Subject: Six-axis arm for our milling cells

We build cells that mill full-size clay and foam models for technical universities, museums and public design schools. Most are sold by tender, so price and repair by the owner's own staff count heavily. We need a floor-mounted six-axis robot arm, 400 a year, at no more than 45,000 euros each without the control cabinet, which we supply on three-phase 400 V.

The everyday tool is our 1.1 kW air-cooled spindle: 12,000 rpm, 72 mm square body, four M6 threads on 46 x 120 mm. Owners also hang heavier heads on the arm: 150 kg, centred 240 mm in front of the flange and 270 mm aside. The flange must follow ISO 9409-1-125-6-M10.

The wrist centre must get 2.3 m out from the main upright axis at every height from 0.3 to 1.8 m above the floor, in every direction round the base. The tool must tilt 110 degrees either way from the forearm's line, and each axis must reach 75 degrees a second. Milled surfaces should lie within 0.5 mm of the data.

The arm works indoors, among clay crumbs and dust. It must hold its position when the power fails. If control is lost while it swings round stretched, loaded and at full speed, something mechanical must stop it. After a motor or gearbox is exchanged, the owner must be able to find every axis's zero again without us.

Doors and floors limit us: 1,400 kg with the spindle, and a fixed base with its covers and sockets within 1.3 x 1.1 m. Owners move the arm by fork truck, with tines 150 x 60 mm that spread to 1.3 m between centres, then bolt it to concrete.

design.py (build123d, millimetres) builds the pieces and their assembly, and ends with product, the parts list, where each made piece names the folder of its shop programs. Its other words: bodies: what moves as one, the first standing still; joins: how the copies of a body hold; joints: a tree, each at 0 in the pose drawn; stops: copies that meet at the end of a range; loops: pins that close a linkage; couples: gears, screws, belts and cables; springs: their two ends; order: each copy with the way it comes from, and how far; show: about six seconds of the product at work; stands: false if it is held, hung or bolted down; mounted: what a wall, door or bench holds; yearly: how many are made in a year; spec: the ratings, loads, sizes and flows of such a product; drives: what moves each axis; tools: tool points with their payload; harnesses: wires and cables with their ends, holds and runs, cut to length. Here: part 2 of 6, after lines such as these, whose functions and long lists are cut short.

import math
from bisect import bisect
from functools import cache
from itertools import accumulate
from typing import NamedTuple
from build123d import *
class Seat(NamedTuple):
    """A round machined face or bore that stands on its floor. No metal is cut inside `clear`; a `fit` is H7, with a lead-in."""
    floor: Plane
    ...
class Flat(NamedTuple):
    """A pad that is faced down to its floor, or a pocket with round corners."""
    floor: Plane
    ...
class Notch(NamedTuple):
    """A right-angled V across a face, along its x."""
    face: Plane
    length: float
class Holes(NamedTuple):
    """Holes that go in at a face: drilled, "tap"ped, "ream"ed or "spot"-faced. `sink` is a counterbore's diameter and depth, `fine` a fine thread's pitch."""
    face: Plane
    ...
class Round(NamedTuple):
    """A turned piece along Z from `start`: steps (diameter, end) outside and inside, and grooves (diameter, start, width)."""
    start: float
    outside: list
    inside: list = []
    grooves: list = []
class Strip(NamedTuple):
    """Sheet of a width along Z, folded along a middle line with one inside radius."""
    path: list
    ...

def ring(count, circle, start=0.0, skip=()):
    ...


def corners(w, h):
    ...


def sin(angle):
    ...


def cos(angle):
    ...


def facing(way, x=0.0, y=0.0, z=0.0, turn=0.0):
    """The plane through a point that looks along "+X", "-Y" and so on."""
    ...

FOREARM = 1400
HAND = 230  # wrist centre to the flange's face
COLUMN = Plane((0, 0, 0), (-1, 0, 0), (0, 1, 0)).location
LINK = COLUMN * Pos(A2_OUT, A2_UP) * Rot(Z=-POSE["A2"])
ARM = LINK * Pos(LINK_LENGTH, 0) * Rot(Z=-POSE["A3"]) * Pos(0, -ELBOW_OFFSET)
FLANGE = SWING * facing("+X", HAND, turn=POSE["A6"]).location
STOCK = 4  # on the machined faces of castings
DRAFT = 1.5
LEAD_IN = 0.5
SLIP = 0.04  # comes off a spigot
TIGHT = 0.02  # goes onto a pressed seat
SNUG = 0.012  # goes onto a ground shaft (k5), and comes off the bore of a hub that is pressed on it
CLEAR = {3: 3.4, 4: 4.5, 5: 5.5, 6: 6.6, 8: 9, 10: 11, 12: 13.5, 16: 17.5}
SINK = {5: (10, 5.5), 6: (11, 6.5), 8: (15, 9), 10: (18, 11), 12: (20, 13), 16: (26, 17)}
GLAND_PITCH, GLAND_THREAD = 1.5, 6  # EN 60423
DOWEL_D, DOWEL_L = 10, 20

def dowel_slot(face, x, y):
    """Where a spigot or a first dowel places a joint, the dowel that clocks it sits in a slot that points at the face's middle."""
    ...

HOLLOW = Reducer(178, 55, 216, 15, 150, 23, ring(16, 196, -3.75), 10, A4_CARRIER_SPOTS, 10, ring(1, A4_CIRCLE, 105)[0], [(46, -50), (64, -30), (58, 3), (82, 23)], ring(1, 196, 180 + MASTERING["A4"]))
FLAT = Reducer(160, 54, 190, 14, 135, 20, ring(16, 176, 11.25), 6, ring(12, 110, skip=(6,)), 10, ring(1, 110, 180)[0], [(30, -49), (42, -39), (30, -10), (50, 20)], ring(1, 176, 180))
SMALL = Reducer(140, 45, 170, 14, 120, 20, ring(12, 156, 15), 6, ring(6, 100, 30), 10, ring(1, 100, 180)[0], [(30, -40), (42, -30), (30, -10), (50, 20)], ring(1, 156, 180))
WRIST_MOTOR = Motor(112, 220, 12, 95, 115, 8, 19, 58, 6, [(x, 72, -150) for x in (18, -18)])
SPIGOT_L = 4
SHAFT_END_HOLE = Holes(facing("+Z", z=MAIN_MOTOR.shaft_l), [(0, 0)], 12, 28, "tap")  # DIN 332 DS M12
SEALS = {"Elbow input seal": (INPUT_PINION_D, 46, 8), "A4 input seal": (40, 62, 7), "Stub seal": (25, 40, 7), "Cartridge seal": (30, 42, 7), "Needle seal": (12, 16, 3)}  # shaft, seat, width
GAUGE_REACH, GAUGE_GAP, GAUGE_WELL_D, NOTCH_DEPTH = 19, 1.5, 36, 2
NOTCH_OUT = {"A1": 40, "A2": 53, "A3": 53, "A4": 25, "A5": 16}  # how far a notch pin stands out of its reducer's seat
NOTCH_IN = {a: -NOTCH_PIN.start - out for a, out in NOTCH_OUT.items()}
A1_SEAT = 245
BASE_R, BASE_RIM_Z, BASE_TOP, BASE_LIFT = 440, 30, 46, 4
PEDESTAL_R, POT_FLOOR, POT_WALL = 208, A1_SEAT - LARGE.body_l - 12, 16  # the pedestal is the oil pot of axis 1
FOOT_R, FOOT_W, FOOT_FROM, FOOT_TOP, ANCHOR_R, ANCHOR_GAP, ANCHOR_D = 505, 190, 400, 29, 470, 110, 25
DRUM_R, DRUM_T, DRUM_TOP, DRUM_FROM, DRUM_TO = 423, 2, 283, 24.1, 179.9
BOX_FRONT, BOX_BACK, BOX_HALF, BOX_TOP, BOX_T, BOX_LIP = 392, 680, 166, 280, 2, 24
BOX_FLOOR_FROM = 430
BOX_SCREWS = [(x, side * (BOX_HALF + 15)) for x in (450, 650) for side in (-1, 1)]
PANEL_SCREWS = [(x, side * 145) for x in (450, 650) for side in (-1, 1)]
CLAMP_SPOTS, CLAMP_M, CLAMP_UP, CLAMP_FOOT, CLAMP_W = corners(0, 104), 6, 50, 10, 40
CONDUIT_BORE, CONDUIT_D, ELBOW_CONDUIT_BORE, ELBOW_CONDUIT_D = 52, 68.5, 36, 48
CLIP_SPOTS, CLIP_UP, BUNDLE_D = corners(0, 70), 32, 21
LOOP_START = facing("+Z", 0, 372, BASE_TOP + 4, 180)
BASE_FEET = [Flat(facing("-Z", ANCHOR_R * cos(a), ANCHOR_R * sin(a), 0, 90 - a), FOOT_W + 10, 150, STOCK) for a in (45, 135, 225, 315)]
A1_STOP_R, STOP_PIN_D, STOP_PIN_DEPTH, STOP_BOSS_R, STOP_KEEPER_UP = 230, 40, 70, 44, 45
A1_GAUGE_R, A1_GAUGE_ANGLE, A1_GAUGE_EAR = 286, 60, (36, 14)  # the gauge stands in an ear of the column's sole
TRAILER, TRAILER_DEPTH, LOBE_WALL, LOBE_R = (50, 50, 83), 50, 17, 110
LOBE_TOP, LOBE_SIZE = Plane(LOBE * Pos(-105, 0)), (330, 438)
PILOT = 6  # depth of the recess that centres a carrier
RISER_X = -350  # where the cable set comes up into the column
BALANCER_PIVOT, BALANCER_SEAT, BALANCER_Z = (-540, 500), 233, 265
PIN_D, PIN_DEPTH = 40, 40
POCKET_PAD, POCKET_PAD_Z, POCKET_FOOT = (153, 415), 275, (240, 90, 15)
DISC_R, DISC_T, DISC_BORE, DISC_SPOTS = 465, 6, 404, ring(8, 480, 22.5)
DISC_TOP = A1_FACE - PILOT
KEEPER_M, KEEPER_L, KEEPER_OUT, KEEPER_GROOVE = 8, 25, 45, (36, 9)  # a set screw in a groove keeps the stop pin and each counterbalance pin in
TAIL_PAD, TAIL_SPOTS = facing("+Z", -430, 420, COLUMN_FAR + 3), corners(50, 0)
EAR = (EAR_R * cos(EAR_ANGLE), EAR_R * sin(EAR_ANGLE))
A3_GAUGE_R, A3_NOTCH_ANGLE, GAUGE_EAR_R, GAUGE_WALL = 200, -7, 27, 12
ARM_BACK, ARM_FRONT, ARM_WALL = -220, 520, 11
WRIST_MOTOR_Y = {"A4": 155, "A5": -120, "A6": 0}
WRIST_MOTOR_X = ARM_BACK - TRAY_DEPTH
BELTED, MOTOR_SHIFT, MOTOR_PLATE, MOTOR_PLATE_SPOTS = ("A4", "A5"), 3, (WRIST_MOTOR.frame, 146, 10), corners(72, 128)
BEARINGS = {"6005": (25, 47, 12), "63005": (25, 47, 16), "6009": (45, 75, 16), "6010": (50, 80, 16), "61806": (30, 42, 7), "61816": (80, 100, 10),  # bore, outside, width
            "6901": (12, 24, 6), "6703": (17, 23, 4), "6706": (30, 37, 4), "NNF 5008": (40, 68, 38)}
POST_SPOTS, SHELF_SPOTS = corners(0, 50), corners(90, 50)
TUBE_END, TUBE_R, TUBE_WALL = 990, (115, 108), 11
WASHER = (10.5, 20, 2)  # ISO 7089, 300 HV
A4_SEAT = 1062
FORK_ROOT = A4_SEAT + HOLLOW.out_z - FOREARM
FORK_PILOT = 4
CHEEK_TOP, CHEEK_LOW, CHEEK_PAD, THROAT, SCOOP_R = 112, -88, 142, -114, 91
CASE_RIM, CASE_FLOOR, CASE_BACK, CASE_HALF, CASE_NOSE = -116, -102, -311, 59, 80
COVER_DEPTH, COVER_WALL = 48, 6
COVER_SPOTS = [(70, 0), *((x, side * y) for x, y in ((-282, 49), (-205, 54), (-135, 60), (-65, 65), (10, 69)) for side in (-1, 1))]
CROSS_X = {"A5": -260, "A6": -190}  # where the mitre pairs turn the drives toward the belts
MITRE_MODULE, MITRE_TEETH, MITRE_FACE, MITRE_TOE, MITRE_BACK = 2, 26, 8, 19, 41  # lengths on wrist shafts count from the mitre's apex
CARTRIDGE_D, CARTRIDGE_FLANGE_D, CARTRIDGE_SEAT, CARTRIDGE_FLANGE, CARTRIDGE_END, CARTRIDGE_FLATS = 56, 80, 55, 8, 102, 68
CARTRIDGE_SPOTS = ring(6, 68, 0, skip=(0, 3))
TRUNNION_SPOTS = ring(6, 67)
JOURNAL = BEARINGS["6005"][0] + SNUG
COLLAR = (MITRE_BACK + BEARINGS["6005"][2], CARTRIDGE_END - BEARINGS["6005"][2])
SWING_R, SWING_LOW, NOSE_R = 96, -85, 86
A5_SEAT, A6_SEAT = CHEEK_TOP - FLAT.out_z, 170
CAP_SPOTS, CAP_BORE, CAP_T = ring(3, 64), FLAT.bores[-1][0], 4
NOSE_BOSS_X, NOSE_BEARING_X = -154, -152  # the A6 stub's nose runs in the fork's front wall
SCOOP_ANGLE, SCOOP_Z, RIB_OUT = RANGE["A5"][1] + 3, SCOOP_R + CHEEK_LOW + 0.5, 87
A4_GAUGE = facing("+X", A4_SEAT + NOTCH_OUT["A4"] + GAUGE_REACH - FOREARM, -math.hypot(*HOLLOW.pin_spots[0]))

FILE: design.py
A5_GAUGE = facing("+Z", *FLAT.pin_spots[0], A5_SEAT + NOTCH_OUT["A5"] + GAUGE_REACH)
A4_GAUGE_HOLE = Holes(facing("-X", A4_GAUGE.origin.X - GAUGE_WALL, A4_GAUGE.origin.Y), [(0, 0)], 10, GAUGE_WALL, "tap")
FORK_GAUGE_SEATS = [Flat(facing("+Z", A4_GAUGE.origin.X + 8, A4_GAUGE.origin.Y - 6, -12), 16, 36, 24, 7), Seat(A5_GAUGE, 26, CHEEK_PAD - A5_GAUGE.origin.Z),
                    Holes(A5_GAUGE, [(0, 0)], 10, A5_GAUGE.origin.Z - CHEEK_TOP, "tap")]
FORK_OIL = [Holes(facing(way, -235, side * 84.5), [(0, 0)], 10, 20, "tap") for way, side in (("+Y", 1), ("-Y", -1))]
SWING_OIL = [Holes(facing(way, x, side * out), [(0, 0)], 10, wall, "tap") for x, out, wall in ((0, SWING_R + 2, 19), (85, RIB_OUT, 25)) for way, side in (("+Y", 1), ("-Y", -1))]  # A5, A6
A5_NOTCH = Holes(facing("+Z", *FLAT.pin_spots[0], A5_SEAT), [(0, 0)], DOWEL_D, NOTCH_IN["A5"], "ream")
FORK_BACK = [Seat(facing("-X", FORK_ROOT - FORK_PILOT), 180, 6, 40), Seat(facing("-X", FORK_ROOT), HOLLOW.out_d, FORK_PILOT, 40, True),
             Seat(facing("-X", FORK_ROOT + 21), CARTRIDGE_D, 21, CARTRIDGE_D - 2 * STOCK, True),
             Holes(facing("-X", FORK_ROOT), [(u, -v) for u, v in HOLLOW.out_spots], 10, 25, "tap"),
             dowel_slot(facing("-X", FORK_ROOT), HOLLOW.dowel[0], -HOLLOW.dowel[1]),
             Holes(facing("-X", FORK_ROOT, turn=90), CARTRIDGE_SPOTS, 5, 14, "tap")]
FORK_UNDER = [Flat(facing("-Z", (CASE_BACK + CASE_NOSE) / 2, 0, CASE_RIM), CASE_NOSE - CASE_BACK + 6, 2 * CASE_NOSE + 6, STOCK),
              *(cut for x in CROSS_X.values() for cut in (Seat(facing("-Z", x, 0, -CARTRIDGE_SEAT), CARTRIDGE_FLANGE_D + 1, STOCK, 40),
                                                          Seat(facing("-Z", x, 0, -25), CARTRIDGE_D, CARTRIDGE_SEAT - 25, CARTRIDGE_D - 2 * STOCK, True),
                                                          Holes(facing("-Z", x, 0, -CARTRIDGE_SEAT), CARTRIDGE_SPOTS, 5, 14, "tap"))),
              Seat(facing("-Z", z=CHEEK_LOW + 1), 94, CHEEK_LOW - CASE_FLOOR + 1, 84),
              Seat(facing("-Z", z=CASE_FLOOR + BEARINGS["61816"][2] + 1), BEARINGS["61816"][1], BEARINGS["61816"][2] + 1, 94, True),  # the outer ring floats
              Holes(facing("-Z", z=CASE_RIM), COVER_SPOTS, 6, 14, "tap")]
# The carrier's eleven screws are drawn to 32 kN on hard washers: 150 MPa on the casting, and 2900 N m by friction.
CHEEK_PILOT = Seat(facing("+Z", z=CHEEK_TOP - STOCK - 1), CAP_BORE, CHEEK_PAD - CHEEK_TOP + STOCK + 1, 0, True)
CHEEK_PAD_R, CHEEK_SINK, PULL_DOWEL = 69, (WASHER[1] + 1, 13), (DOWEL_D + SNUG, 40)  # the dowel is ground to m6
PULL_DOWEL_HOLE = Holes(facing("+Z", z=PULL_DOWEL[1]), [(0, 0)], 6, 10, "tap")  # ISO 8735
FORK_OVER = [Seat(facing("+Z", z=CHEEK_PAD), 2 * CHEEK_PAD_R + 14, STOCK), CHEEK_PILOT,
             Holes(facing("+Z", z=CHEEK_PAD), FLAT.out_spots, CLEAR[10], CHEEK_PAD - CHEEK_TOP + STOCK, sink=CHEEK_SINK),
             Holes(facing("+Z", z=CHEEK_PAD), [FLAT.dowel], DOWEL_D, CHEEK_PAD - CHEEK_TOP + STOCK, "ream"),
             Holes(facing("+Z", z=CHEEK_PAD), CAP_SPOTS, 5, 12, "tap")]
SWING_OVER = [Seat(facing("+Z", z=A5_SEAT), 2 * SWING_R + 8, STOCK, FLAT.body_d - 20), Seat(facing("+Z", z=A5_SEAT - FLAT.body_l - 1), FLAT.body_d, FLAT.body_l + 1, FLAT.body_d - 2 * STOCK, True),
              Holes(facing("+Z", z=A5_SEAT), FLAT.case_spots, 6, 15, "tap"), A5_NOTCH]
SWING_UNDER = [Seat(facing("-Z", z=SWING_LOW), 2 * SWING_R + 8, STOCK, 40), Seat(facing("-Z", z=SWING_LOW + 20), CARTRIDGE_D, 20, CARTRIDGE_D - 2 * STOCK, True),
               Holes(facing("-Z", z=SWING_LOW), TRUNNION_SPOTS, 5, 12, "tap")]
SWING_NOSE = [Seat(facing("+X", A6_SEAT), 2 * NOSE_R + 8, 6, 120), Seat(facing("+X", A6_SEAT - SMALL.body_l - 1), SMALL.body_d, SMALL.body_l + 1, SMALL.body_d - 2 * STOCK, True),
              Holes(facing("+X", A6_SEAT), SMALL.case_spots, 6, 15, "tap"), Seat(facing("+X", CARTRIDGE_SEAT), CARTRIDGE_FLANGE_D + 1, STOCK, 40),
              Seat(facing("+X", 37), CARTRIDGE_D, CARTRIDGE_SEAT - 37, CARTRIDGE_D - 2 * STOCK, True), Holes(facing("+X", CARTRIDGE_SEAT, turn=90), CARTRIDGE_SPOTS, 5, 14, "tap")]
COVER_GRIP, COVER_STOCK = 18, 5
COVER_FACE = [Flat(facing("-Z", (CASE_BACK + CASE_NOSE) / 2), CASE_NOSE - CASE_BACK + 6, 2 * CASE_NOSE + 6, COVER_STOCK)]
COVER_HOLES = Holes(facing("+Z", z=COVER_DEPTH), COVER_SPOTS, CLEAR[6], COVER_DEPTH, sink=(19, COVER_DEPTH - COVER_GRIP))
# ISO 9409-1-125-6-M10
FLANGE_BACK = A6_SEAT + SMALL.out_z - HAND
FLANGE_D, FLANGE_RECESS, FLANGE_SPOTS, FLANGE_PIN = 160, 80, ring(6, 125, 15), ring(1, 125, 45)
TOOL_FLANGE = Round(FLANGE_BACK - 4, [(134, -28), (FLANGE_D, 0)], [(SMALL.out_d, FLANGE_BACK), (50, -8), (FLANGE_RECESS, 0)])
TOOL_FLANGE_FRONT = [Holes(Plane.XY, SMALL.out_spots, CLEAR[10], -FLANGE_BACK, sink=(17, 20)), Holes(Plane.XY, FLANGE_SPOTS, 10, 17, "tap"), Holes(Plane.XY, FLANGE_PIN, DOWEL_D, 10, "ream")]
TOOL_FLANGE_SLOT = dowel_slot(facing("-Z", z=FLANGE_BACK), *SMALL.dowel)
# The gauge of axis 6 stands on a bar that is let into the nose's underside, over a notch in the flange's rim
GAUGE_BAR, GAUGE_BAR_SPOTS, A6_GAUGE_X = (96, 25, 10), [(-74, 0), (-54, 0)], 212
GAUGE_BAR_ROOM = 0.5  # the bar keeps its stock width; axis 6 is mastered once it is screwed down
A6_GAUGE = facing("-Z", A6_GAUGE_X, 0, -FLANGE_D / 2 - GAUGE_REACH)
GAUGE_BAR_END, GAUGE_BAR_SEAT = 13, facing("-Z", 148, 0, A6_GAUGE.origin.Z + GAUGE_BAR[2])
GAUGE_BAR_HOLES = [Holes(Plane.XY, GAUGE_BAR_SPOTS, CLEAR[6], GAUGE_BAR[2]), Holes(Plane.XY, [(0, 0)], 10, GAUGE_BAR[2], "tap")]
SWING_GAUGE_SEAT = [Flat(GAUGE_BAR_SEAT, 70, GAUGE_BAR[1] + GAUGE_BAR_ROOM, STOCK), Holes(A6_GAUGE.offset(-GAUGE_BAR[2]), GAUGE_BAR_SPOTS, 6, 12, "tap")]
FLANGE_NOTCH = Notch(facing("-Y", 0, -FLANGE_D / 2, -14, 90), 34)

# ---------------------------------------------------------------- wrist drive train
SPLINE_MODULE, SPLINE_L, SPLINE_NECK = 0.7, 20, 10
SPLINE = {"A4": 53, "A5": 32, "A6": 15}  # teeth
SPLINE_D = {a: round(SPLINE_MODULE * (z + 2), 1) for a, z in SPLINE.items()}
NECK_D = {a: round(SPLINE_MODULE * (z - 2.5) - 0.25, 1) for a, z in SPLINE.items()}
KEY_W, KEY_L, KEY_DEPTH = 4, 16, 2.5  # DIN 6885 A, in a small size that spares the hollow shafts
BELT_PITCH, BELT_W, BELT_LAND, BELT_TOOTH, BELT_BACK, PULLEY_W, PULLEY_HUB = 5, 15, 0.57, 1.9, 1.17, 20, 2  # HTD 5M
ARM_PULLEY, WRIST_PULLEY = 48, 40  # teeth
ARM_BELT_X = {"A4": -238, "A5": -261}
BELT_MIDDLE = PULLEY_HUB + PULLEY_W / 2
ARM_PULLEY_R = ARM_PULLEY * BELT_PITCH / (2 * math.pi) - BELT_LAND
PULLEY_SET_HOLE = Holes(facing("-X", -ARM_PULLEY_R, 0, BELT_MIDDLE), [(0, 0)], 6, ARM_PULLEY_R - WRIST_MOTOR.shaft_d / 2 + 1, "tap")
TUBE_SEAT = {"A4": BEARINGS["6009"][0], "A5": BEARINGS["61806"][0]}
PULLEY_AT = {"A5": 130, "A6": CARTRIDGE_END}
CIRCLIP = {25: (23.9, 1.2, 1.3), 40: (37.5, 1.75, 1.85)}  # DIN 471: groove, thickness, groove width
CIRCLIP_FORM = {25: (4.4, 3, 2, 4, 4.2), 40: (6, 4.4, 2.5, 5, 5.6)}  # lug height, back, hole, lug width, gap
NEEDLE, NEEDLE_D, NEEDLE_COUNT, NEEDLE_WALL = (12, 16, 10), 1.5, 22, 0.5  # HK1210
NEEDLE_SEAT = NEEDLE[1] - TIGHT
ROD_D = NEEDLE[0] - 0.01
PULLEY_END = {a: at + PULLEY_HUB + PULLEY_W for a, at in PULLEY_AT.items()}
PULLEY_GROOVE = {a: (CIRCLIP[25][0], end, CIRCLIP[25][2]) for a, end in PULLEY_END.items()}
GEAR_KEY = (MITRE_TOE + MITRE_BACK) / 2
PULLEY_KEY = {a: end - PULLEY_W / 2 - 1 for a, end in PULLEY_END.items()}
LAND_D, STUB_LAND_D = (SEALS[name][0] - TIGHT for name in ("Cartridge seal", "Stub seal"))  # hardened and ground for a seal's lip
SEALED_NEEDLE = NEEDLE[2] + SEALS["Needle seal"][2]  # a seal follows the needles at a hollow shaft's dry end
SHAFT_NOSE = [(JOURNAL, COLLAR[0]), (LAND_D, COLLAR[1])]
CROSS_SHAFT = {a: Round(MITRE_TOE, [*SHAFT_NOSE, (JOURNAL, PULLEY_END[a] + 3)], [], [PULLEY_GROOVE[a]]) for a in CROSS_X}
HOLLOW_END = PULLEY_END["A6"] + 3
HOLLOW_SHAFT = CROSS_SHAFT["A6"]._replace(inside=[(NEEDLE_SEAT, MITRE_TOE + NEEDLE[2]), (14, HOLLOW_END - SEALED_NEEDLE), (NEEDLE_SEAT, HOLLOW_END)])
STUB_END = {"A5": 190, "A6": 294}
A5_STUB = Round(MITRE_TOE, [*SHAFT_NOSE, (JOURNAL, CARTRIDGE_END + 1), (STUB_LAND_D, CARTRIDGE_END + 18), (SPLINE_D["A5"], STUB_END["A5"])],
                [(NEEDLE_SEAT, MITRE_TOE + NEEDLE[2]), (14, STUB_END["A5"] - SEALED_NEEDLE), (NEEDLE_SEAT, STUB_END["A5"])],
                [(NECK_D["A5"], STUB_END["A5"] - SPLINE_L - SPLINE_NECK, SPLINE_NECK)])
CROSS_GAP = CROSS_X["A6"] - CROSS_X["A5"]
# The A6 stub's mitre lies between a ball bearing on its nose and the needles in the A5 stub; a thrust bearing on the A5 stub's face takes its thrust.
THRUST, THRUST_BALL = (12, 26, 9), 4.8  # 51101
THRUST_AT, NOSE_AT, NOSE_JOURNAL = CROSS_GAP + MITRE_TOE, CROSS_X["A6"] - NOSE_BEARING_X, BEARINGS["6901"][0] + 0.01
A6_STUB = Round(NOSE_AT - BEARINGS["6901"][2], [(NOSE_JOURNAL, NOSE_AT), (15, NOSE_AT + 3), (20, MITRE_TOE), (JOURNAL, MITRE_BACK), (30, MITRE_BACK + 3), (22, THRUST_AT - THRUST[2]),
                                                (ROD_D, STUB_END["A6"] - SPLINE_L - SPLINE_NECK), (SPLINE_D["A6"], STUB_END["A6"])], [],
                [(NECK_D["A6"], STUB_END["A6"] - SPLINE_L - SPLINE_NECK, SPLINE_NECK)])
# The end screw clamps the A5 reducer's input sleeve between its washer and the through shaft's shoulder, which holds the shaft both ways.
THROUGH_GRIP, THROUGH_GAP = SPLINE_NECK + SPLINE_L + 0.5, 1  # the sleeve's length; the gap to the hollow shaft's end
THROUGH_TIP = -(A5_SEAT - FLAT.body_l + SPLINE_NECK + SPLINE_L)
THROUGH_SHAFT = Round(THROUGH_TIP, [(SPLINE_D["A6"], THROUGH_TIP + SPLINE_L + SPLINE_NECK), (ROD_D, HOLLOW_END + THROUGH_GAP), (30, PULLEY_AT["A5"]), (JOURNAL, PULLEY_END["A5"] + 3)], [],
                      [(NECK_D["A6"], THROUGH_TIP + SPLINE_L, SPLINE_NECK), PULLEY_GROOVE["A5"]])
END_WASHER, END_WASHER_LIFT = (4.3, 16, 1.5), THROUGH_GRIP - SPLINE_NECK - SPLINE_L
THROUGH_HOLE = Holes(facing("-Z", z=THROUGH_TIP), [(0, 0)], 4, 10, "tap")
PINION_END = A6_SEAT - SMALL.body_l + SPLINE_L
PINION_SHAFT = Round(MITRE_TOE, [*SHAFT_NOSE, (JOURNAL, CARTRIDGE_END + 1), (SPLINE_D["A6"], PINION_END)], [], [(NECK_D["A6"], PINION_END - SPLINE_L - SPLINE_NECK, SPLINE_NECK)])
WRIST_SHAFTS = {"A5 stub": (A5_STUB, [GEAR_KEY], ("A5", STUB_END["A5"] - SPLINE_L)),  # shape, keyways, spline
                "A6 stub": (A6_STUB, [GEAR_KEY], ("A6", STUB_END["A6"] - SPLINE_L)),
                "A5 cross shaft": (CROSS_SHAFT["A5"], [GEAR_KEY, PULLEY_KEY["A5"]], ()),
                "A6 cross shaft": (CROSS_SHAFT["A6"], [GEAR_KEY, PULLEY_KEY["A6"]], ()),
                "Hollow shaft": (HOLLOW_SHAFT, [GEAR_KEY, PULLEY_KEY["A6"]], ()),
                "Pinion shaft": (PINION_SHAFT, [GEAR_KEY], ("A6", PINION_END - SPLINE_L)),
                "Through shaft": (THROUGH_SHAFT, [PULLEY_KEY["A5"]], ("A6", THROUGH_TIP))}
SPACER = Round(CARTRIDGE_END, [(31, PULLEY_AT["A5"])], [(25.1, PULLEY_AT["A5"])])
# A ball bearing on an eccentric presses on the back of each wrist belt. It is drawn at mid-throw; a quarter turn either way gives or takes 2.3 mm of belt or more.
WRIST_BELT = {"A5": 740, "A6": 600}
MOTOR_BELT = {a: ARM_PULLEY * BELT_PITCH + 2 * abs(WRIST_MOTOR_Y[a]) for a in BELTED}
# Its inner ring lies between the eccentric's collar and a circlip.
IDLER_AT, IDLER_THROW, IDLER_COLLAR, IDLER_HEAD = {"A5": (-133, -6), "A6": (-80, 14.5)}, 3, 4, 3.5
IDLER_W = BEARINGS["63005"][2]
IDLER_LIFT = {a: at + BELT_MIDDLE - IDLER_W / 2 - IDLER_COLLAR + CASE_FLOOR for a, at in PULLEY_AT.items()}
IDLER_HOLES = {a: Holes(facing("-Z", z=CASE_FLOOR), [(x - IDLER_THROW, y)], 6, CHEEK_LOW - CASE_FLOOR, "tap") for a, (x, y) in IDLER_AT.items()}
IDLER_FOOT_D, ECCENTRIC_L = 20, IDLER_COLLAR + IDLER_W + IDLER_HEAD
IDLER_FOOT_HOLE = Holes(facing("+Z", z=IDLER_LIFT["A5"]), [(0, 0)], CLEAR[6], IDLER_LIFT["A5"])
ECCENTRIC = Round(0, [(31, IDLER_COLLAR), (BEARINGS["63005"][0] - TIGHT, ECCENTRIC_L)], [], [(CIRCLIP[25][0], IDLER_COLLAR + IDLER_W + 0.1, CIRCLIP[25][2])])
ECCENTRIC_HOLES = [Holes(facing("+Z", z=ECCENTRIC_L), [(0, IDLER_THROW)], CLEAR[6], ECCENTRIC_L, sink=SINK[6]),
                   Holes(facing("+Z", z=ECCENTRIC_L), [(0, -8)], 4, 6)]  # for a pin spanner
A4_INPUT_END = -90
# Forearm tubes, drawn to H9 inside: diameter, wall, rear end, front end, length of the ground seat at the rear. Hubs, broached right through, are laser-welded to their ends.
END_FLOAT = 1.5  # between a tube and the tip of the spline in its hub
A6_SPLINE_AT = 18  # from the motor's flange
DRIVE_TUBE = {"A4": (46, 4.5, ARM_BELT_X["A4"] - PULLEY_W / 2, A4_SEAT + A4_INPUT_END - END_FLOAT, 44),
              "A5": (31, 4, WRIST_MOTOR_X + SPIGOT_L, FOREARM + CROSS_X["A5"] - STUB_END["A5"] - END_FLOAT, 35),
              "A6": (17, 4, WRIST_MOTOR_X + A6_SPLINE_AT + SPLINE_L + END_FLOAT, FOREARM + CROSS_X["A6"] - STUB_END["A6"] - END_FLOAT, 0)}
HUB = {a: Round(0, [(d, SPLINE_L)], [(bore, SPLINE_L)]) for a, d, bore in (("A4", 46, 36), ("A5", 29.8, 21), ("A6", 16.8, 9))}
# Ball bearings keep the tubes' whirling speeds above their running speeds: the outer tube's sits in the extension, the others are bonded on and slide into the next tube.
STEADY_L = 20
STEADY_AT = ARM_FRONT - PILOT - 2
STEADY_X = {"A5": [STEADY_AT], "A6": [120, STEADY_AT]}
STEADY_BEARING = {"A5": "6706", "A6": "6703"}
STEADY_SEAT = {"A5": BEARINGS["6706"][0] - TIGHT, "A6": BEARINGS["6703"][0] - SLIP}
A4_STEADY = Round(0, [(BEARINGS["6010"][0] - TIGHT, STEADY_L)], [(DRIVE_TUBE["A4"][0] + 0.1, STEADY_L)])

# ---------------------------------------------------------------- counterbalance
EAR_POINT = (COLUMN.inverse() * LINK * Pos(*EAR)).position
BALANCER_SPAN = math.dist(BALANCER_PIVOT, (EAR_POINT.X, EAR_POINT.Y))
BALANCER = COLUMN * Pos(*BALANCER_PIVOT, BALANCER_Z) * Rot(Z=math.degrees(math.atan2(EAR_POINT.Y - BALANCER_PIVOT[1], EAR_POINT.X - BALANCER_PIVOT[0])))
# Each bearing's outer ring is pressed into its eye against a shoulder, behind a circlip
EYE_R, EYE_BORE, EYE_W = 44, *BEARINGS["NNF 5008"][1:]
EYE_RIM, EYE_SHOULDER, EYE_CLIP = 7, 62, (71, 2.5, 2.65)  # DIN 472: groove, thickness, groove width
BARREL_D, BARREL_BORE, BARREL_ROOM, BARREL_END, PISTON_ROD_D, PISTON_L, PISTON_BEHIND = 100, 60, (135, 495), 545, 40, 40, 545
MANIFOLD_X, MANIFOLD_Y, MANIFOLD_L, MANIFOLD_W, VESSEL_Y, VESSEL_D, VESSEL_L = 220, (30, 160), 60, 136, 130, 120, 180
PIN_COLLAR = BALANCER_Z - EYE_W / 2 - BALANCER_SEAT
BALANCER_PIN = Round(-PIN_DEPTH, [(PIN_D + 3 * TIGHT, 0), (48, PIN_COLLAR), (PIN_D - TIGHT, PIN_COLLAR + EYE_W + 6)], [],
                     [(CIRCLIP[40][0], PIN_COLLAR + EYE_W + 0.1, CIRCLIP[40][2]), (KEEPER_GROOVE[0], -(PIN_DEPTH + KEEPER_GROOVE[1]) / 2, KEEPER_GROOVE[1])])
SHROUD_FROM, SHROUD_L, SHROUD_T, SHROUD_TOP = -170, 620, 2, 222
SHROUD_HALF = (MANIFOLD_W + SHROUD_T) / 2
SHROUD_SPOTS = [(MANIFOLD_X + u, 105 + v) for u, v in corners(36, 36)]
MANIFOLD_HOLES = [Holes(facing(way, z=side * MANIFOLD_W / 2), [(x, side * y) for x, y in SHROUD_SPOTS], 6, 12, "tap") for way, side in (("+Z", 1), ("-Z", -1))]
# Every port is spot-faced for a bonded seal. The cylinder goes onto its pins with the oil let down, and is then pumped up and bled at the coupling on top of the block
PORT_PITCH, PORT_DEPTH, PORT_STUD, PASSAGE_D, BREATHER_D = 1.5, 14, 12, 12, 4
PORT_SEALS = {18: (18.7, 26, 1.5), 12: (12.7, 18, 1.5)}  # thread: bore, outside, thickness
INPUT_SCREW_SEAL = PORT_SEALS[SHAFT_END_HOLE.d]  # under the head of the A3 input gear's screw, it shuts the gear's bore between the oil and the dry arm
FITTING_Y, FITTING_Z, DIAL, DIAL_OUT = 56, 53, (40, 22), 38  # the pressure gauge's dial: diameter and depth, and its middle from the seal
VESSEL_PORTS = [Holes(facing(way, MANIFOLD_X + side * MANIFOLD_L / 2, VESSEL_Y), [(0, 0)], 18, PORT_DEPTH, "tap", fine=PORT_PITCH) for way, side in (("+X", 1), ("-X", -1))]
FITTING_PORTS = {name: Holes(face, [(0, 0)], 12, PORT_DEPTH, "tap", fine=PORT_PITCH) for name, face in (
    ("Fill coupling", facing("+Y", MANIFOLD_X, MANIFOLD_Y[1])), ("Pressure gauge", facing("+X", MANIFOLD_X + MANIFOLD_L / 2, FITTING_Y, FITTING_Z)),
    ("Burst plug", facing("-X", MANIFOLD_X - MANIFOLD_L / 2, FITTING_Y, FITTING_Z)))}
SHROUD = Strip([(SHROUD_HALF, 70), (SHROUD_HALF, SHROUD_TOP), (-SHROUD_HALF, SHROUD_TOP), (-SHROUD_HALF, -60)], SHROUD_L, SHROUD_T, 58,
               [*(Holes(facing(way, side * (SHROUD_HALF + SHROUD_T / 2)), [(y, side * (x - SHROUD_FROM)) for x, y in SHROUD_SPOTS], CLEAR[6], SHROUD_T) for way, side in (("+X", 1), ("-X", -1))),
                Holes(facing("-X", -SHROUD_HALF - SHROUD_T / 2), [(0, SHROUD_FROM)], 70, SHROUD_T),
                Holes(facing("-X", -SHROUD_HALF - SHROUD_T / 2), [(FITTING_Y, SHROUD_FROM - MANIFOLD_X - MANIFOLD_L / 2 - PORT_SEALS[12][2] - DIAL_OUT)], DIAL[0] + 4, SHROUD_T)])

# ---------------------------------------------------------------- fork pockets
POCKET_L, POCKET_W, POCKET_H, POCKET_WALL, POCKET_R = 440, 180, 100, 6, 12
POCKET_OUT, POCKET_UP = 290, 171  # the tube's middle, from the pad's
POCKET_ARM_T, POCKET_ARM_GAP = 15, 120
POCKET_ARM = [(POCKET_FOOT[2], -35), (60, -35), (POCKET_OUT + 70, POCKET_UP - POCKET_H / 2 - 25), (POCKET_OUT + 70, POCKET_UP - POCKET_H / 2),
              (POCKET_OUT - 70, POCKET_UP - POCKET_H / 2), (50, 35), (POCKET_FOOT[2], 35)]

# ---------------------------------------------------------------- spindle and bracket
ADAPTER_T = 16
ADAPTER = Round(-6, [(FLANGE_RECESS - SLIP, 0), (180, ADAPTER_T)], [(40, ADAPTER_T)])
ADAPTER_HOLES = [Holes(facing("+Z", z=ADAPTER_T), FLANGE_SPOTS, CLEAR[10], ADAPTER_T), Holes(facing("+Z", z=ADAPTER_T), FLANGE_PIN, DOWEL_D, ADAPTER_T + 1, "ream")]
STAND_W, STAND_WALL, STAND_R, STAND_L, STAND_MITRE = 60, 5, 8, 122, 13
SADDLE, SADDLE_SPOTS = (80, 150, 10), corners(46, 120)
STAND_PLACE = FLANGE * Pos(0, 0, ADAPTER_T) * Rot(Z=-75)  # so clocked that the tool cable lies unwound with A4 and A6 in the middle of their ranges
SADDLE_PLACE = STAND_PLACE * Pos(0, 0, STAND_L) * Rot(X=-STAND_MITRE)
SPINDLE_W, SPINDLE_BODY, SPINDLE_CAP, SPINDLE_NOSE = 72, 176, (96, 58), (76, 42)
SPINDLE_BOX, SPINDLE_BOX_AT = (44, 36, 112), (0, -54, 96)
SPINDLE_LIFT = 12
SPINDLE = SADDLE_PLACE * Pos(0, SPINDLE_LIFT, SADDLE[2] + SPINDLE_W / 2) * Rot(X=-90)  # z runs up the spindle, +y toward the bracket
SPINDLE_END = -SPINDLE_BODY / 2 - SPINDLE_NOSE[1]
NUT_D, NUT_L, NUT_THREAD, NUT_AT = 34, 20, 25, SPINDLE_END - 46  # ER20
COLLET_CONE = [(10, 6), (6.1, 34)]
CUTTER_D, CUTTER_OUT = 8, 56
SADDLE_HOLES = Holes(facing("+Z", z=SADDLE[2]), SADDLE_SPOTS, CLEAR[6], SADDLE[2])
SPINDLE_HOLES = Holes(facing("+Y", 0, SPINDLE_W / 2, -SPINDLE_LIFT), SADDLE_SPOTS, 6, 12, "tap")
SPINDLE_GROOVE, SPINDLE_GROOVE_PITCH, SPINDLE_LID = (3, 1.5), 44, 4  # the housing is an extrusion; the terminal box has a screwed lid
SPINDLE_ENTRY = Holes(Plane(Pos(SPINDLE_BOX_AT) * Pos(0, -4, SPINDLE_BOX[2] / 2)), [(0, 0)], 16, 10, "tap", fine=GLAND_PITCH)
TERMINALS_IN = SPINDLE_ENTRY.depth + 3 * GLAND_PITCH
RELIEF_FLATS, RELIEF_H, RELIEF_SADDLE = 20, 24, (32, 14, 8)  # on the gland's cap, two saddles clamp the cable's jacket

# ---------------------------------------------------------------- conduit holders
DISC_CLAMPS = [facing("+Z", 400 * cos(a), 400 * sin(a), DISC_TOP, a - 90) for a in (-70, -141, -178)]
POST_T, POST_W, POST_FOOT = 6, 80, 40
POST_UP, POST_TILT = 125, 10
POST = Strip([(-20, POST_T / 2), (POST_FOOT + POST_T / 2, POST_T / 2), (POST_FOOT + POST_T / 2, POST_UP + 64)], POST_W, POST_T, 6,
             [Holes(facing("+Y", 0, POST_T, POST_W / 2), POST_SPOTS, CLEAR[8], POST_T), Holes(facing("-X", POST_FOOT, POST_UP, POST_W / 2, 90 - POST_TILT), CLAMP_SPOTS, CLAMP_M, POST_T, "tap")])
BRIDGE_W, BRIDGE_KNEE, BRIDGE_TILT, BRIDGE_LIP = 126, (76, 106), 15, 76
BRIDGE_TOP = Pos(*BRIDGE_KNEE) * Rot(Z=-BRIDGE_TILT)
BRIDGE = Strip([(-66, POST_T / 2), (BRIDGE_KNEE[0], POST_T / 2), BRIDGE_KNEE, tuple((BRIDGE_TOP * Pos(-BRIDGE_LIP, 0)).position)[:2]], BRIDGE_W, POST_T, 6,
               [Holes(facing("+Y", 0, POST_T, BRIDGE_W / 2, 90), CLAMP_SPOTS, CLEAR[CLAMP_M], POST_T),
                Holes(Plane(BRIDGE_TOP * facing("+Y", 22 - BRIDGE_LIP, POST_T / 2, BRIDGE_W / 2).location), CLAMP_SPOTS, CLAMP_M, POST_T, "tap")])
HANGER_DOWN, HANGER_TILT, HANGER_TOE = 105, 8, 12  # the clamp points down and inward, the way that the loop hangs
TRUMPET_R, TRUMPET_ANGLE, TRUMPET_WALL = 110, 24, 3  # the moving end of the loop leaves its clamp through a trumpet
HANGER = Strip([(-20, POST_T / 2), (POST_FOOT + POST_T / 2, POST_T / 2), (POST_FOOT + POST_T / 2, HANGER_DOWN + 46)], POST_W, POST_T, 6,
               [Holes(facing("+Y", 0, POST_T, POST_W / 2), POST_SPOTS, CLEAR[CLAMP_M], POST_T), Holes(facing("-X", POST_FOOT, HANGER_DOWN, POST_W / 2, -90 - HANGER_TILT), CLIP_SPOTS, CLAMP_M, POST_T, "tap")])
HANGER_R, HANGER_ANGLE = 378, 45  # the hanger passes between the trailing stop and the connector hood
HANGER_PAD = facing("-Z", HANGER_R * cos(HANGER_ANGLE), HANGER_R * sin(HANGER_ANGLE), DISC_TOP - DISC_T, 180 - HANGER_ANGLE - HANGER_TOE)
GROMMET_D = 60
DISC_HOLES = [Holes(facing("+Z", z=DISC_T), DISC_SPOTS, CLEAR[8], DISC_T), Holes(facing("+Z", z=DISC_T), [(-RISER_X, 0)], GROMMET_D, DISC_T),
              Holes(facing("+Z", z=DISC_T), [(-A1_STOP_R, 0)], STOP_PIN_D + 2, DISC_T), Holes(facing("+Z", z=DISC_T), ring(1, 2 * A1_GAUGE_R, A1_GAUGE_ANGLE), 14, DISC_T),
              Holes(facing("+Z", z=DISC_T), [tuple(face.from_local_coords(spot))[:2] for face, spots in [(HANGER_PAD, POST_SPOTS), *((c, CLAMP_SPOTS) for c in DISC_CLAMPS)] for spot in spots], CLAMP_M, DISC_T, "tap")]
SHELF_T = 8
SHELF = [(65, 42), (-65, 42), (-65, -108), (-310, -228), (-310, -378), (-30, -328), (65, -248)]
SHELF_CLAMPS = [facing("+Z", -60, -256, SHELF_T, 192), facing("+Z", -270, -304, SHELF_T, 194)]
SHELF_HOLES = [Holes(facing("+Z", z=SHELF_T), SHELF_SPOTS, CLEAR[8], SHELF_T), *(Holes(face, CLAMP_SPOTS, CLAMP_M, SHELF_T, "tap") for face in SHELF_CLAMPS)]
TIE_T, TIE_OUT, TIE_BAR = 6, 150, (12, 100)
TIE_HALF = [(14, 38), (-20, 38), (-90, 14), (TIE_BAR[0] / 2 - TIE_OUT, 14), (TIE_BAR[0] / 2 - TIE_OUT, TIE_BAR[1] / 2), (-TIE_BAR[0] / 2 - TIE_OUT, TIE_BAR[1] / 2)]
TIE_HOLES = [Holes(facing("+Z", z=TIE_T), POST_SPOTS, CLEAR[8], TIE_T)]
TAIL_T = 10
TAIL_PLATE = [(42, 18), (42, -18), (-150, -45), (-300, -45), (-300, 90), (-235, 90), (-190, 18)]
TAIL_CLAMP = facing("-Z", -270, 22, 0, 180)
TAIL_HOLES = [Holes(facing("+Z", z=TAIL_T), TAIL_SPOTS, CLEAR[10], TAIL_T), Holes(TAIL_CLAMP, CLAMP_SPOTS, CLAMP_M, TAIL_T, "tap")]
BAND_X, BAND_T, BAND_WALL, BAND_TAB, BAND_SLIT, BAND_EAR = 1049, 12, 10, (36, 190), 4, (36, 20)
BAND_SCREW_X = -TUBE_R[1] - BAND_WALL - BAND_EAR[1] / 2
BAND_HOLES = [Holes(facing("-Y", BAND_SCREW_X, -BAND_EAR[0] / 2, BAND_T / 2), [(0, 0)], CLEAR[6], BAND_EAR[0] / 2),
              Holes(facing("+Y", BAND_SCREW_X, BAND_EAR[0] / 2, BAND_T / 2), [(0, 0)], 6, (BAND_EAR[0] - BAND_SLIT) / 2, "tap")]
MAST_D, MAST_FROM, MAST_TO = 20, 140, 392
MAST_X = BAND_X + BAND_T + MAST_D / 2
SLIDER, SLIDER_Y, SLIDER_BORE_AT = (130, 124, 30), 256, 46  # the block that slides on the mast
SLIDER_PLACE = ARM * Pos(MAST_X - SLIDER_BORE_AT, SLIDER_Y)
SLIDER_CLAMPS = [facing("-Z", x, 0, -SLIDER[2] / 2) for x in (8, -42)]
SLIDER_HOLES = [*(Holes(face, CLAMP_SPOTS, CLAMP_M, 16, "tap") for face in SLIDER_CLAMPS), Holes(facing("+Y", SLIDER_BORE_AT, SLIDER[1] / 2), [(0, 0)], MAST_D + 0.25, SLIDER[1]),
                Holes(facing("+X", SLIDER[0] / 2), [(0, 0)], 8, SLIDER[0] / 2 - SLIDER_BORE_AT - MAST_D / 2 + 2, "tap")]
STAR_W, TOOL_CABLE_D = 12, 6.9  # a rubber star in each end clamp grips the tool cable
STAR_OUT = (CLAMP_W - STAR_W) / 2
WEAR_RING = (CONDUIT_D, 84, 26)
WEAR_RINGS = [ARM * Plane(at, z_dir=along).location for at, along in (((520, 272, -8), (10, -3, -1)), ((680, 228, -28), (10, -2, -1.5)))]

# ---------------------------------------------------------------- connector box
BOARD, BOARD_SPOTS = (130, 170, 1.6), corners(118, 158) + corners(118, 0)
CHANNEL_Y = (64, 41, 18, -18, -41, -64)

RESOLVER_PINS = ("EXC{}+", "EXC{}-", "SIN{}+", "SIN{}-", "COS{}+", "COS{}-", "TEMP{}", "GND")
DATA_PINS = ("+24V", "GND", "TX+", "TX-", "RX+", "RX-")
INLET_T, INLET_L, PANEL_T = 4, 14, 4
PANEL_W = 2 * BOX_HALF - 2 * BOX_T - 2
# The board lies in a cast box of its own, sealed to IP65. Each cable enters by a gland that also earths its screen.
TUB, TUB_WALL, TUB_FLOOR, TUB_R, TUB_SPOTS = (180, 218, 86), 10, 6, 18, corners(44, 130)
TUB_PLACE, BOARD_AT = Pos(548, -35, BASE_TOP + PANEL_T), (7, 5, 12)
LID_T, GASKET_T, GASKET_SQUEEZE = 3, 2, 0.4
LID_SPOTS = corners(TUB[0] - TUB_WALL, 120) + corners(90, TUB[1] - TUB_WALL)
GLAND_D, GLAND_FLATS, GLAND_H, GLAND_BORE = 12, 14, 19, 5.4
TUB_SOLE = Flat(facing("-Z"), TUB[0] + 6, TUB[1] + 6, STOCK)
TUB_INSIDE = [Flat(facing("+Z", z=TUB[2]), TUB[0] + 6, TUB[1] + 6, STOCK), Holes(facing("+Z", z=TUB[2]), LID_SPOTS, 4, 10, "tap"),
              Holes(facing("+Z", *BOARD_AT).offset(2), BOARD_SPOTS, 14, 2, "spot"), Holes(facing("+Z", z=TUB_FLOOR), TUB_SPOTS, 14, 2, "spot")]
TUB_HOLES = [Holes(facing("+Z", *BOARD_AT), BOARD_SPOTS, 3, 8, "tap"), Holes(facing("-Z"), TUB_SPOTS, CLEAR[6], TUB_FLOOR)]
GLAND_HOLES = Holes(Plane(Pos(-TUB[0] / 2, BOARD_AT[1], TUB[2]) * Rot(Y=-DRAFT) * facing("-X", z=-22).location), [(y, 0) for y in (*CHANNEL_Y, -86)], GLAND_D, TUB_WALL + 1, "tap", fine=GLAND_PITCH)
BASE_TUB_HOLES = Holes(Plane(TUB_PLACE).offset(-PANEL_T), TUB_SPOTS, 6, 14, "tap")
INLETS = {"Motor inlet": (70, 190, 62, corners(55.6, 55.6), 4), "Data inlet": (-110, 200, 24, corners(28, 28), 3), "Spindle inlet": (-30, 210, 24, corners(28, 28), 3)}  # y, z, cut-out, screws, thread
PANEL = Strip([(BOX_FLOOR_FROM, PANEL_T / 2), (BOX_BACK - PANEL_T / 2, PANEL_T / 2), (BOX_BACK - PANEL_T / 2, BOX_TOP - BASE_TOP - BOX_T - 1)], PANEL_W, PANEL_T, PANEL_T,
              [Holes(facing("+Y", 0, PANEL_T, PANEL_W / 2), PANEL_SCREWS, CLEAR[6], PANEL_T),
               Holes(facing("+Y", TUB_PLACE.position.X, PANEL_T, PANEL_W / 2 - TUB_PLACE.position.Y), TUB_SPOTS, CLEAR[6], PANEL_T),
               *(holes for y, z, d, spots, m in INLETS.values() for holes in (Holes(facing("+X", BOX_BACK, z - BASE_TOP, PANEL_W / 2 - y), [(0, 0)], d, PANEL_T),
                                                                              Holes(facing("+X", BOX_BACK, z - BASE_TOP, PANEL_W / 2 - y), spots, m, PANEL_T, "tap")))])
HOOD_SIDE = BOX_HALF - BOX_T / 2
HOOD = Strip([(-BOX_HALF - BOX_LIP, BOX_T / 2), (-HOOD_SIDE, BOX_T / 2), (-HOOD_SIDE, BOX_TOP - BASE_TOP - BOX_T / 2), (HOOD_SIDE, BOX_TOP - BASE_TOP - BOX_T / 2),
              (HOOD_SIDE, BOX_T / 2), (BOX_HALF + BOX_LIP, BOX_T / 2)], BOX_BACK - BOX_FRONT, BOX_T, 2,
             [Holes(facing("+Y", 0, BOX_T), [(y, BOX_FRONT - x) for x, y in BOX_SCREWS], CLEAR[6], BOX_T)])


# ---------------------------------------------------------------- sculpted bodies
def section(x, y0, y1, z0, z1, n, mid, slope, side):
    """The outline across X at x: y0 to y1 wide at height mid, z0 to z1 high. n: 2 an ellipse, 3 full, 6 nearly square; (above, below) if they differ. Both halves lean in from mid by slope, the draft."""
    y, half, edges = (y0 + y1) / 2, (y1 - y0) / 2, []
    for high, power in zip((z1 - mid, z0 - mid), n if isinstance(n, tuple) else (n, n)):
        if abs(high) < 1e-6:
            edges.append(Edge.make_line((x, y1, mid), (x, y0, mid)))
            continue
        lean = min(slope * abs(high), 0.6 * half)
        turns = [k * math.pi / 400 for k in range(401)]
        rise = [abs(math.sin(t)) ** (2 / power) if 0 < k < 400 else 0 for k, t in enumerate(turns)]
        fine = [Vector(x, y + (half - lean * r) * math.copysign(abs(math.cos(t)) ** (2 / power), math.cos(t)), mid + high * r) for t, r in zip(turns, rise)]
        run = [0, *accumulate((b - a).length for a, b in zip(fine, fine[1:]))]
        spots = [(bisect(run, s := run[-1] * k / 12) - 1, s) for k in range(1, 12)]
        points = [fine[0], *(fine[i] + (fine[i + 1] - fine[i]) * ((s - run[i]) / (run[i + 1] - run[i])) for i, s in spots), fine[-1]]
        ways = [Vector(0, -lean, way * high).normalized() * (run[-1] / 12) for way in (1, -1)]
        edges.append(Edge.make_spline(points, ways, parameters=list(range(13)), scale=False))
    return Wire([edges[side < 0], Edge.make_line((x, y0, mid), (x, y1, mid))] if side else edges)


def rounded(s, depth, how):
    """Rows that close the end s over depth: a "dome", a barrel about "y" or "z" (which narrows at its tip, for draft), or "flat" with an edge of that radius."""
    x, y0, y1, z0, z1, n, mid = s
    y, out = (y0 + y1) / 2, []
    for f in (0.12, 0.2, 0.3, 0.4, 0.5, 0.6, 0.7, 0.8, 0.87, 0.93, 0.97, 0.99, 1):
        fy, fz = {"dome": (f, f), "y": (1, f), "z": (f, 1 - (1 - f) ** 4 * 1.3), "flat": (1, 1)}[how]
        edge = abs(depth) * (1 - f) * (how == "flat")
        out.append((x + depth * (1 - math.sqrt(1 - f * f)), y + (y0 - y) * fy + edge, y + (y1 - y) * fy - edge, mid + (z0 - mid) * fz + edge, mid + (z1 - mid) * fz - edge, n, mid))
    return out


def even(rows):
    """Rows at even steps, on curves that pass through the given ones and never overshoot them: a loft through uneven sections bulges."""
    flat = [(*r[:5], *(r[5] if isinstance(r[5], tuple) else (r[5], r[5])), r[6]) for r in rows]
    steps = [math.hypot(b[0] - a[0], max(abs(v - u) for u, v in zip(a[1:5], b[1:5]))) for a, b in zip(flat, flat[1:])]
    rates = [[(v - u) / h for u, v in zip(a, b)] for a, b, h in zip(flat, flat[1:], steps)]
    slopes = [rates[0], *([2 * p * q / (p + q) if p * q > 0 else 0 for p, q in zip(a, b)] for a, b in zip(rates, rates[1:])), rates[-1]]
    out, count = [], min(max(round(sum(steps) / 15), 20), 40)
    for i in range(count):
        s, k = i * sum(steps) / (count - 1), 0
        while k < len(steps) - 1 and s > steps[k]:
            s, k = s - steps[k], k + 1
        t, h = s / steps[k], steps[k]
        r = [(1 + 2 * t) * (1 - t) ** 2 * a + t * (1 - t) ** 2 * h * p + t * t * (3 - 2 * t) * b + t * t * (t - 1) * h * q for a, b, p, q in zip(flat[k], flat[k + 1], slopes[k], slopes[k + 1])]
        out.append((*r[:5], (r[5], r[6]), r[7]))
    return out


def laid(rows, wall, start, end, past):
    rows = [(*r[:5], r[5] if len(r) > 5 else 2.5, r[6] if len(r) > 6 else (r[3] + r[4]) / 2) for r in rows]
    if wall:
        slope = lambda k, i: (rows[min(k + 1, len(rows) - 1)][i] - rows[max(k - 1, 0)][i]) / (rows[min(k + 1, len(rows) - 1)][0] - rows[max(k - 1, 0)][0])
        rows = [(r[0], *(r[i] + wall * math.hypot(1, slope(k, i)) * (1 if i % 2 else -1) for i in range(1, 5)), *r[5:]) for k, r in enumerate(rows)]
    for way, how in ((1, start), (-1, end)):
        first, rest = (rows[0], rows[1:]) if way > 0 else (rows[-1], rows[-2::-1])
        first = (first[0] + way * (wall if how else -past * bool(wall)), *first[1:])
        rows = ((rounded(first, way * max(how[0] - wall, 1), how[1]) if how else [first]) + rest)[::way]
    return even(rows)


def body(rows, wall=0.0, start=None, end=None, side=0, past=1.0, draft=1.5, at=Plane.XY):
    """A smooth solid along X through rows (x, y0, y1, z0, z1, n, mid); n and mid may be left off; mid = z0 (a flat bottom) is for solid bodies with square or dome ends only.
    start, end: (depth, "dome", "y", "z" or "flat") closes that end inside the first or last x, round or with an edge radius, and the next row lies further in than depth; None cuts it square and leaves it open.
    With wall: the room inside, which runs past an open end. side: 1 or -1 gives only what lies above or below mid; a room then reaches 1 past it, so that a half shell is the one less the other. at: where X, Y and Z lie."""
    rows = [(*r[:6], r[6] - side * bool(wall)) for r in laid(rows, wall, start, end, past)]
    near = [(rows[max(k - 1, 0)], rows[min(k + 1, len(rows) - 1)]) for k in range(len(rows))]
    steep = [min(math.hypot(1, max(abs(b[1] - a[1]), abs(b[2] - a[2])) / (b[0] - a[0])), 4) for a, b in near]
    return Solid.make_loft([at * section(*r, math.tan(math.radians(draft)) * s, side) for r, s in zip(rows, steep)])


def contour(points, z, inset=0.0):
    """A closed smooth outline at z through clockwise points, moved inward by inset."""
    moved = []
    for before, here, after in zip(points[-1:] + points, points, points[1:] + points[:1]):
        along = ((Vector(after) - Vector(here)).normalized() + (Vector(here) - Vector(before)).normalized()).normalized()
        moved.append((Vector(*here, z) + Vector(along.Y, -along.X) * inset, along))
    spans = zip(moved, moved[1:] + moved[:1])
    return Wire([Edge.make_bezier(a, a + u * (b - a).length * 0.34, b - v * (b - a).length * 0.34, b) for (a, u), (b, v) in spans])


def spun(points, at=Plane.XY):
    """A solid of revolution about a plane's z, from (radius, z) points."""
    return Solid.revolve(Face(Wire.make_polygon([at.from_local_coords((r, 0, z)) for r, z in points])), 360, Axis(at.origin, at.z_dir))


def rod(rows, at=Plane.XY):
    """A full solid of revolution through (radius, z) rows."""
    return spun([(0, rows[0][1])] * (rows[0][0] > 0) + list(rows) + [(0, rows[-1][1])] * (rows[-1][0] > 0), at)


def boss(top, r, height, draft=DRAFT):
    """A round boss that widens from its top face down."""
    return rod([(r + height * math.tan(math.radians(draft)), -height), (r, 0)], top)


def frame(w, h, r):
    with BuildSketch() as sketch:
        RectangleRounded(w, h, r)
    return sketch.wire()


def pad(top, w, h, height, r=12, draft=DRAFT):
    """A rounded block that widens from its top face down."""
    grow = height * math.tan(math.radians(draft))
    if not draft:
        return Solid.extrude(Face(frame(w, h, r)), (0, 0, -height)).moved(top.location)
    return Solid.extrude_taper(Face(frame(w + 2 * grow, h + 2 * grow, r + grow)), (0, 0, height), draft).moved(top.offset(-height).location)


def side_pad(face, along, across, height):
    """A pad that stands square to the mould's pull, with draft both ways from the parting; a core forms its face."""
    x, y, way, lean = face.origin.X, face.origin.Y, face.z_dir.Y, across / 2 * math.tan(math.radians(DRAFT))
    return Solid.make_loft([Pos(x, y - way * height / 2, z) * frame(along - 2 * less, height - 2 * less, 4)
                            for z, less in ((-across / 2, lean), (0, 0), (across / 2, lean))], True)


def cored(mouth, d, depth, reach=40):
    """A cored hole under a face, with the core's print standing out of it."""
    return rod([(d / 2, -depth), (d / 2, 0), (d / 2 - reach / 12, reach), (0, reach + d / 8)], mouth)


# ---------------------------------------------------------------- machined features
def hole_rows(holes):
    """The (radius, z) rows of one hole; a tapped one is drilled three pitches deeper than its thread."""
    r, depth = holes.d / 2, holes.depth
    rows = [(r, -depth), (r, 0)]
    if holes.kind == "tap":
        rows = [(r - holes.pitch / 2, -depth - 3 * holes.pitch), (r - holes.pitch / 2, -depth)] + rows
    if holes.kind == "ream":
        rows = [(r - 0.1, -depth - 1), (r - 0.1, -depth)] + rows
    if holes.sink:
        rows = rows[:-1] + [(r, -holes.sink[1]), (holes.sink[0] / 2, -holes.sink[1]), (holes.sink[0] / 2, 0)]
    return rows


def machine(*features):
    """Cuts seats, flats, notches and holes from the part that is being built."""
    cuts = []
    for f in features:
        if isinstance(f, Seat):
            mouth = [(f.d / 2, f.depth - LEAD_IN), (f.d / 2 + LEAD_IN, f.depth)] if f.fit else [(f.d / 2, f.depth)]
            cuts.append(rod([(f.d / 2, 0), *mouth], f.floor))
        elif isinstance(f, Notch):
            vee = Face(Wire.make_polygon([(-f.length / 2, y, abs(y) - NOTCH_DEPTH) for y in (-NOTCH_DEPTH - 1, 0, NOTCH_DEPTH + 1)]))
            cuts.append(f.face * Solid.extrude(vee, (f.length, 0, 0)))
        elif isinstance(f, Flat) and f.corner:
            cuts.append(pad(f.floor.offset(f.depth), f.w, f.h, f.depth, f.corner, 0))
        elif isinstance(f, Flat):
            cuts.append(Solid.make_box(f.w, f.h, f.depth, Plane(f.floor.location * Pos(-f.w / 2, -f.h / 2))))
        else:
            cuts += [rod(hole_rows(f), Plane(f.face.location * Pos(*spot))) for spot in f.spots]
    add(cuts, mode=Mode.SUBTRACT)


def stepped(start, steps, way):
    """The (radius, z) line of turned steps, outside (way 1) or inside (-1), with a lead-in on each edge that stands out."""
    line, z = [], start
    for k, (d, end) in enumerate(steps):
        r = d / 2
        rises = [max(0, way * (r - steps[j][0] / 2)) if 0 <= j < len(steps) else LEAD_IN for j in (k - 1, k + 1)]
        lead = [rise if rise < 1.8 * LEAD_IN else LEAD_IN for rise in rises]
        line += [(r - way * lead[0], z), (r, z + lead[0]), (r, end - lead[1]), (r - way * lead[1], end)]
        z = end
    return [p for k, p in enumerate(line) if k == 0 or math.dist(p, line[k - 1]) > 1e-6]


def turn(piece):
    """Adds a turned shape to the part that is being built."""
    end = piece.outside[-1][1]
    inside = stepped(piece.start, piece.inside, -1) if piece.inside else [(0, piece.start), (0, end)]
    add(spun(stepped(piece.start, piece.outside, 1) + inside[::-1]))
    for d, z, w in piece.grooves:
        top = next(step for step, to in piece.outside if to >= z + w) / 2
        add(spun([(d / 2, z), (top, z), (top, z + w), (d / 2, z + w)]), mode=Mode.SUBTRACT)


def cast(skin, hollows):
    """Adds a casting, as it leaves the sand, to the part that is being built."""
    add(skin)
    for hollow in hollows:
        add(hollow, mode=Mode.SUBTRACT)


# ---------------------------------------------------------------- castings
@cache
def base_skin():
    with BuildPart() as skin:
        add(rod([(BASE_R, BASE_LIFT), (BASE_R - 1, BASE_RIM_Z - 3), (BASE_R - 4, BASE_RIM_Z), (DRUM_R, BASE_RIM_Z), (DRUM_R - 0.3, BASE_TOP), (PEDESTAL_R + 40, BASE_TOP),
                 (PEDESTAL_R + 14, BASE_TOP + 10), (PEDESTAL_R + 4, BASE_TOP + 36), (PEDESTAL_R, A1_SEAT + STOCK)]))
        for foot in BASE_FEET:
            middle = foot.floor.location * Pos(0, ANCHOR_R - (FOOT_R + FOOT_FROM) / 2)
            add(pad(Plane(middle * Pos(0, 0, STOCK)), FOOT_W, FOOT_R - FOOT_FROM, STOCK + BASE_LIFT, 24, 6))
            add(pad(Plane(middle * Pos(0, 0, -FOOT_TOP) * Rot(X=180)), FOOT_W, FOOT_R - FOOT_FROM, FOOT_TOP - BASE_LIFT, 24, 3))
        add(pad(facing("+Z", (BOX_FLOOR_FROM + BOX_BACK) / 2 + 2, 0, BASE_TOP + STOCK), BOX_BACK - BOX_FLOOR_FROM + 8, 2 * (BOX_HALF + BOX_LIP) + 6, BASE_TOP + STOCK - BASE_LIFT))
        add(pad(facing("+Z", BOX_FRONT + 20, 0, BASE_RIM_Z - 4), 100, 2 * (BOX_HALF + BOX_LIP), BASE_RIM_Z - 4 - BASE_LIFT))
        add(pad(LOOP_START.offset(STOCK), 44, 90, 10, 8, 10))
        add(pad(LOBE_TOP.offset(STOCK), *LOBE_SIZE, A1_SEAT + STOCK - BASE_RIM_Z, LOBE_R))
    return skin.part
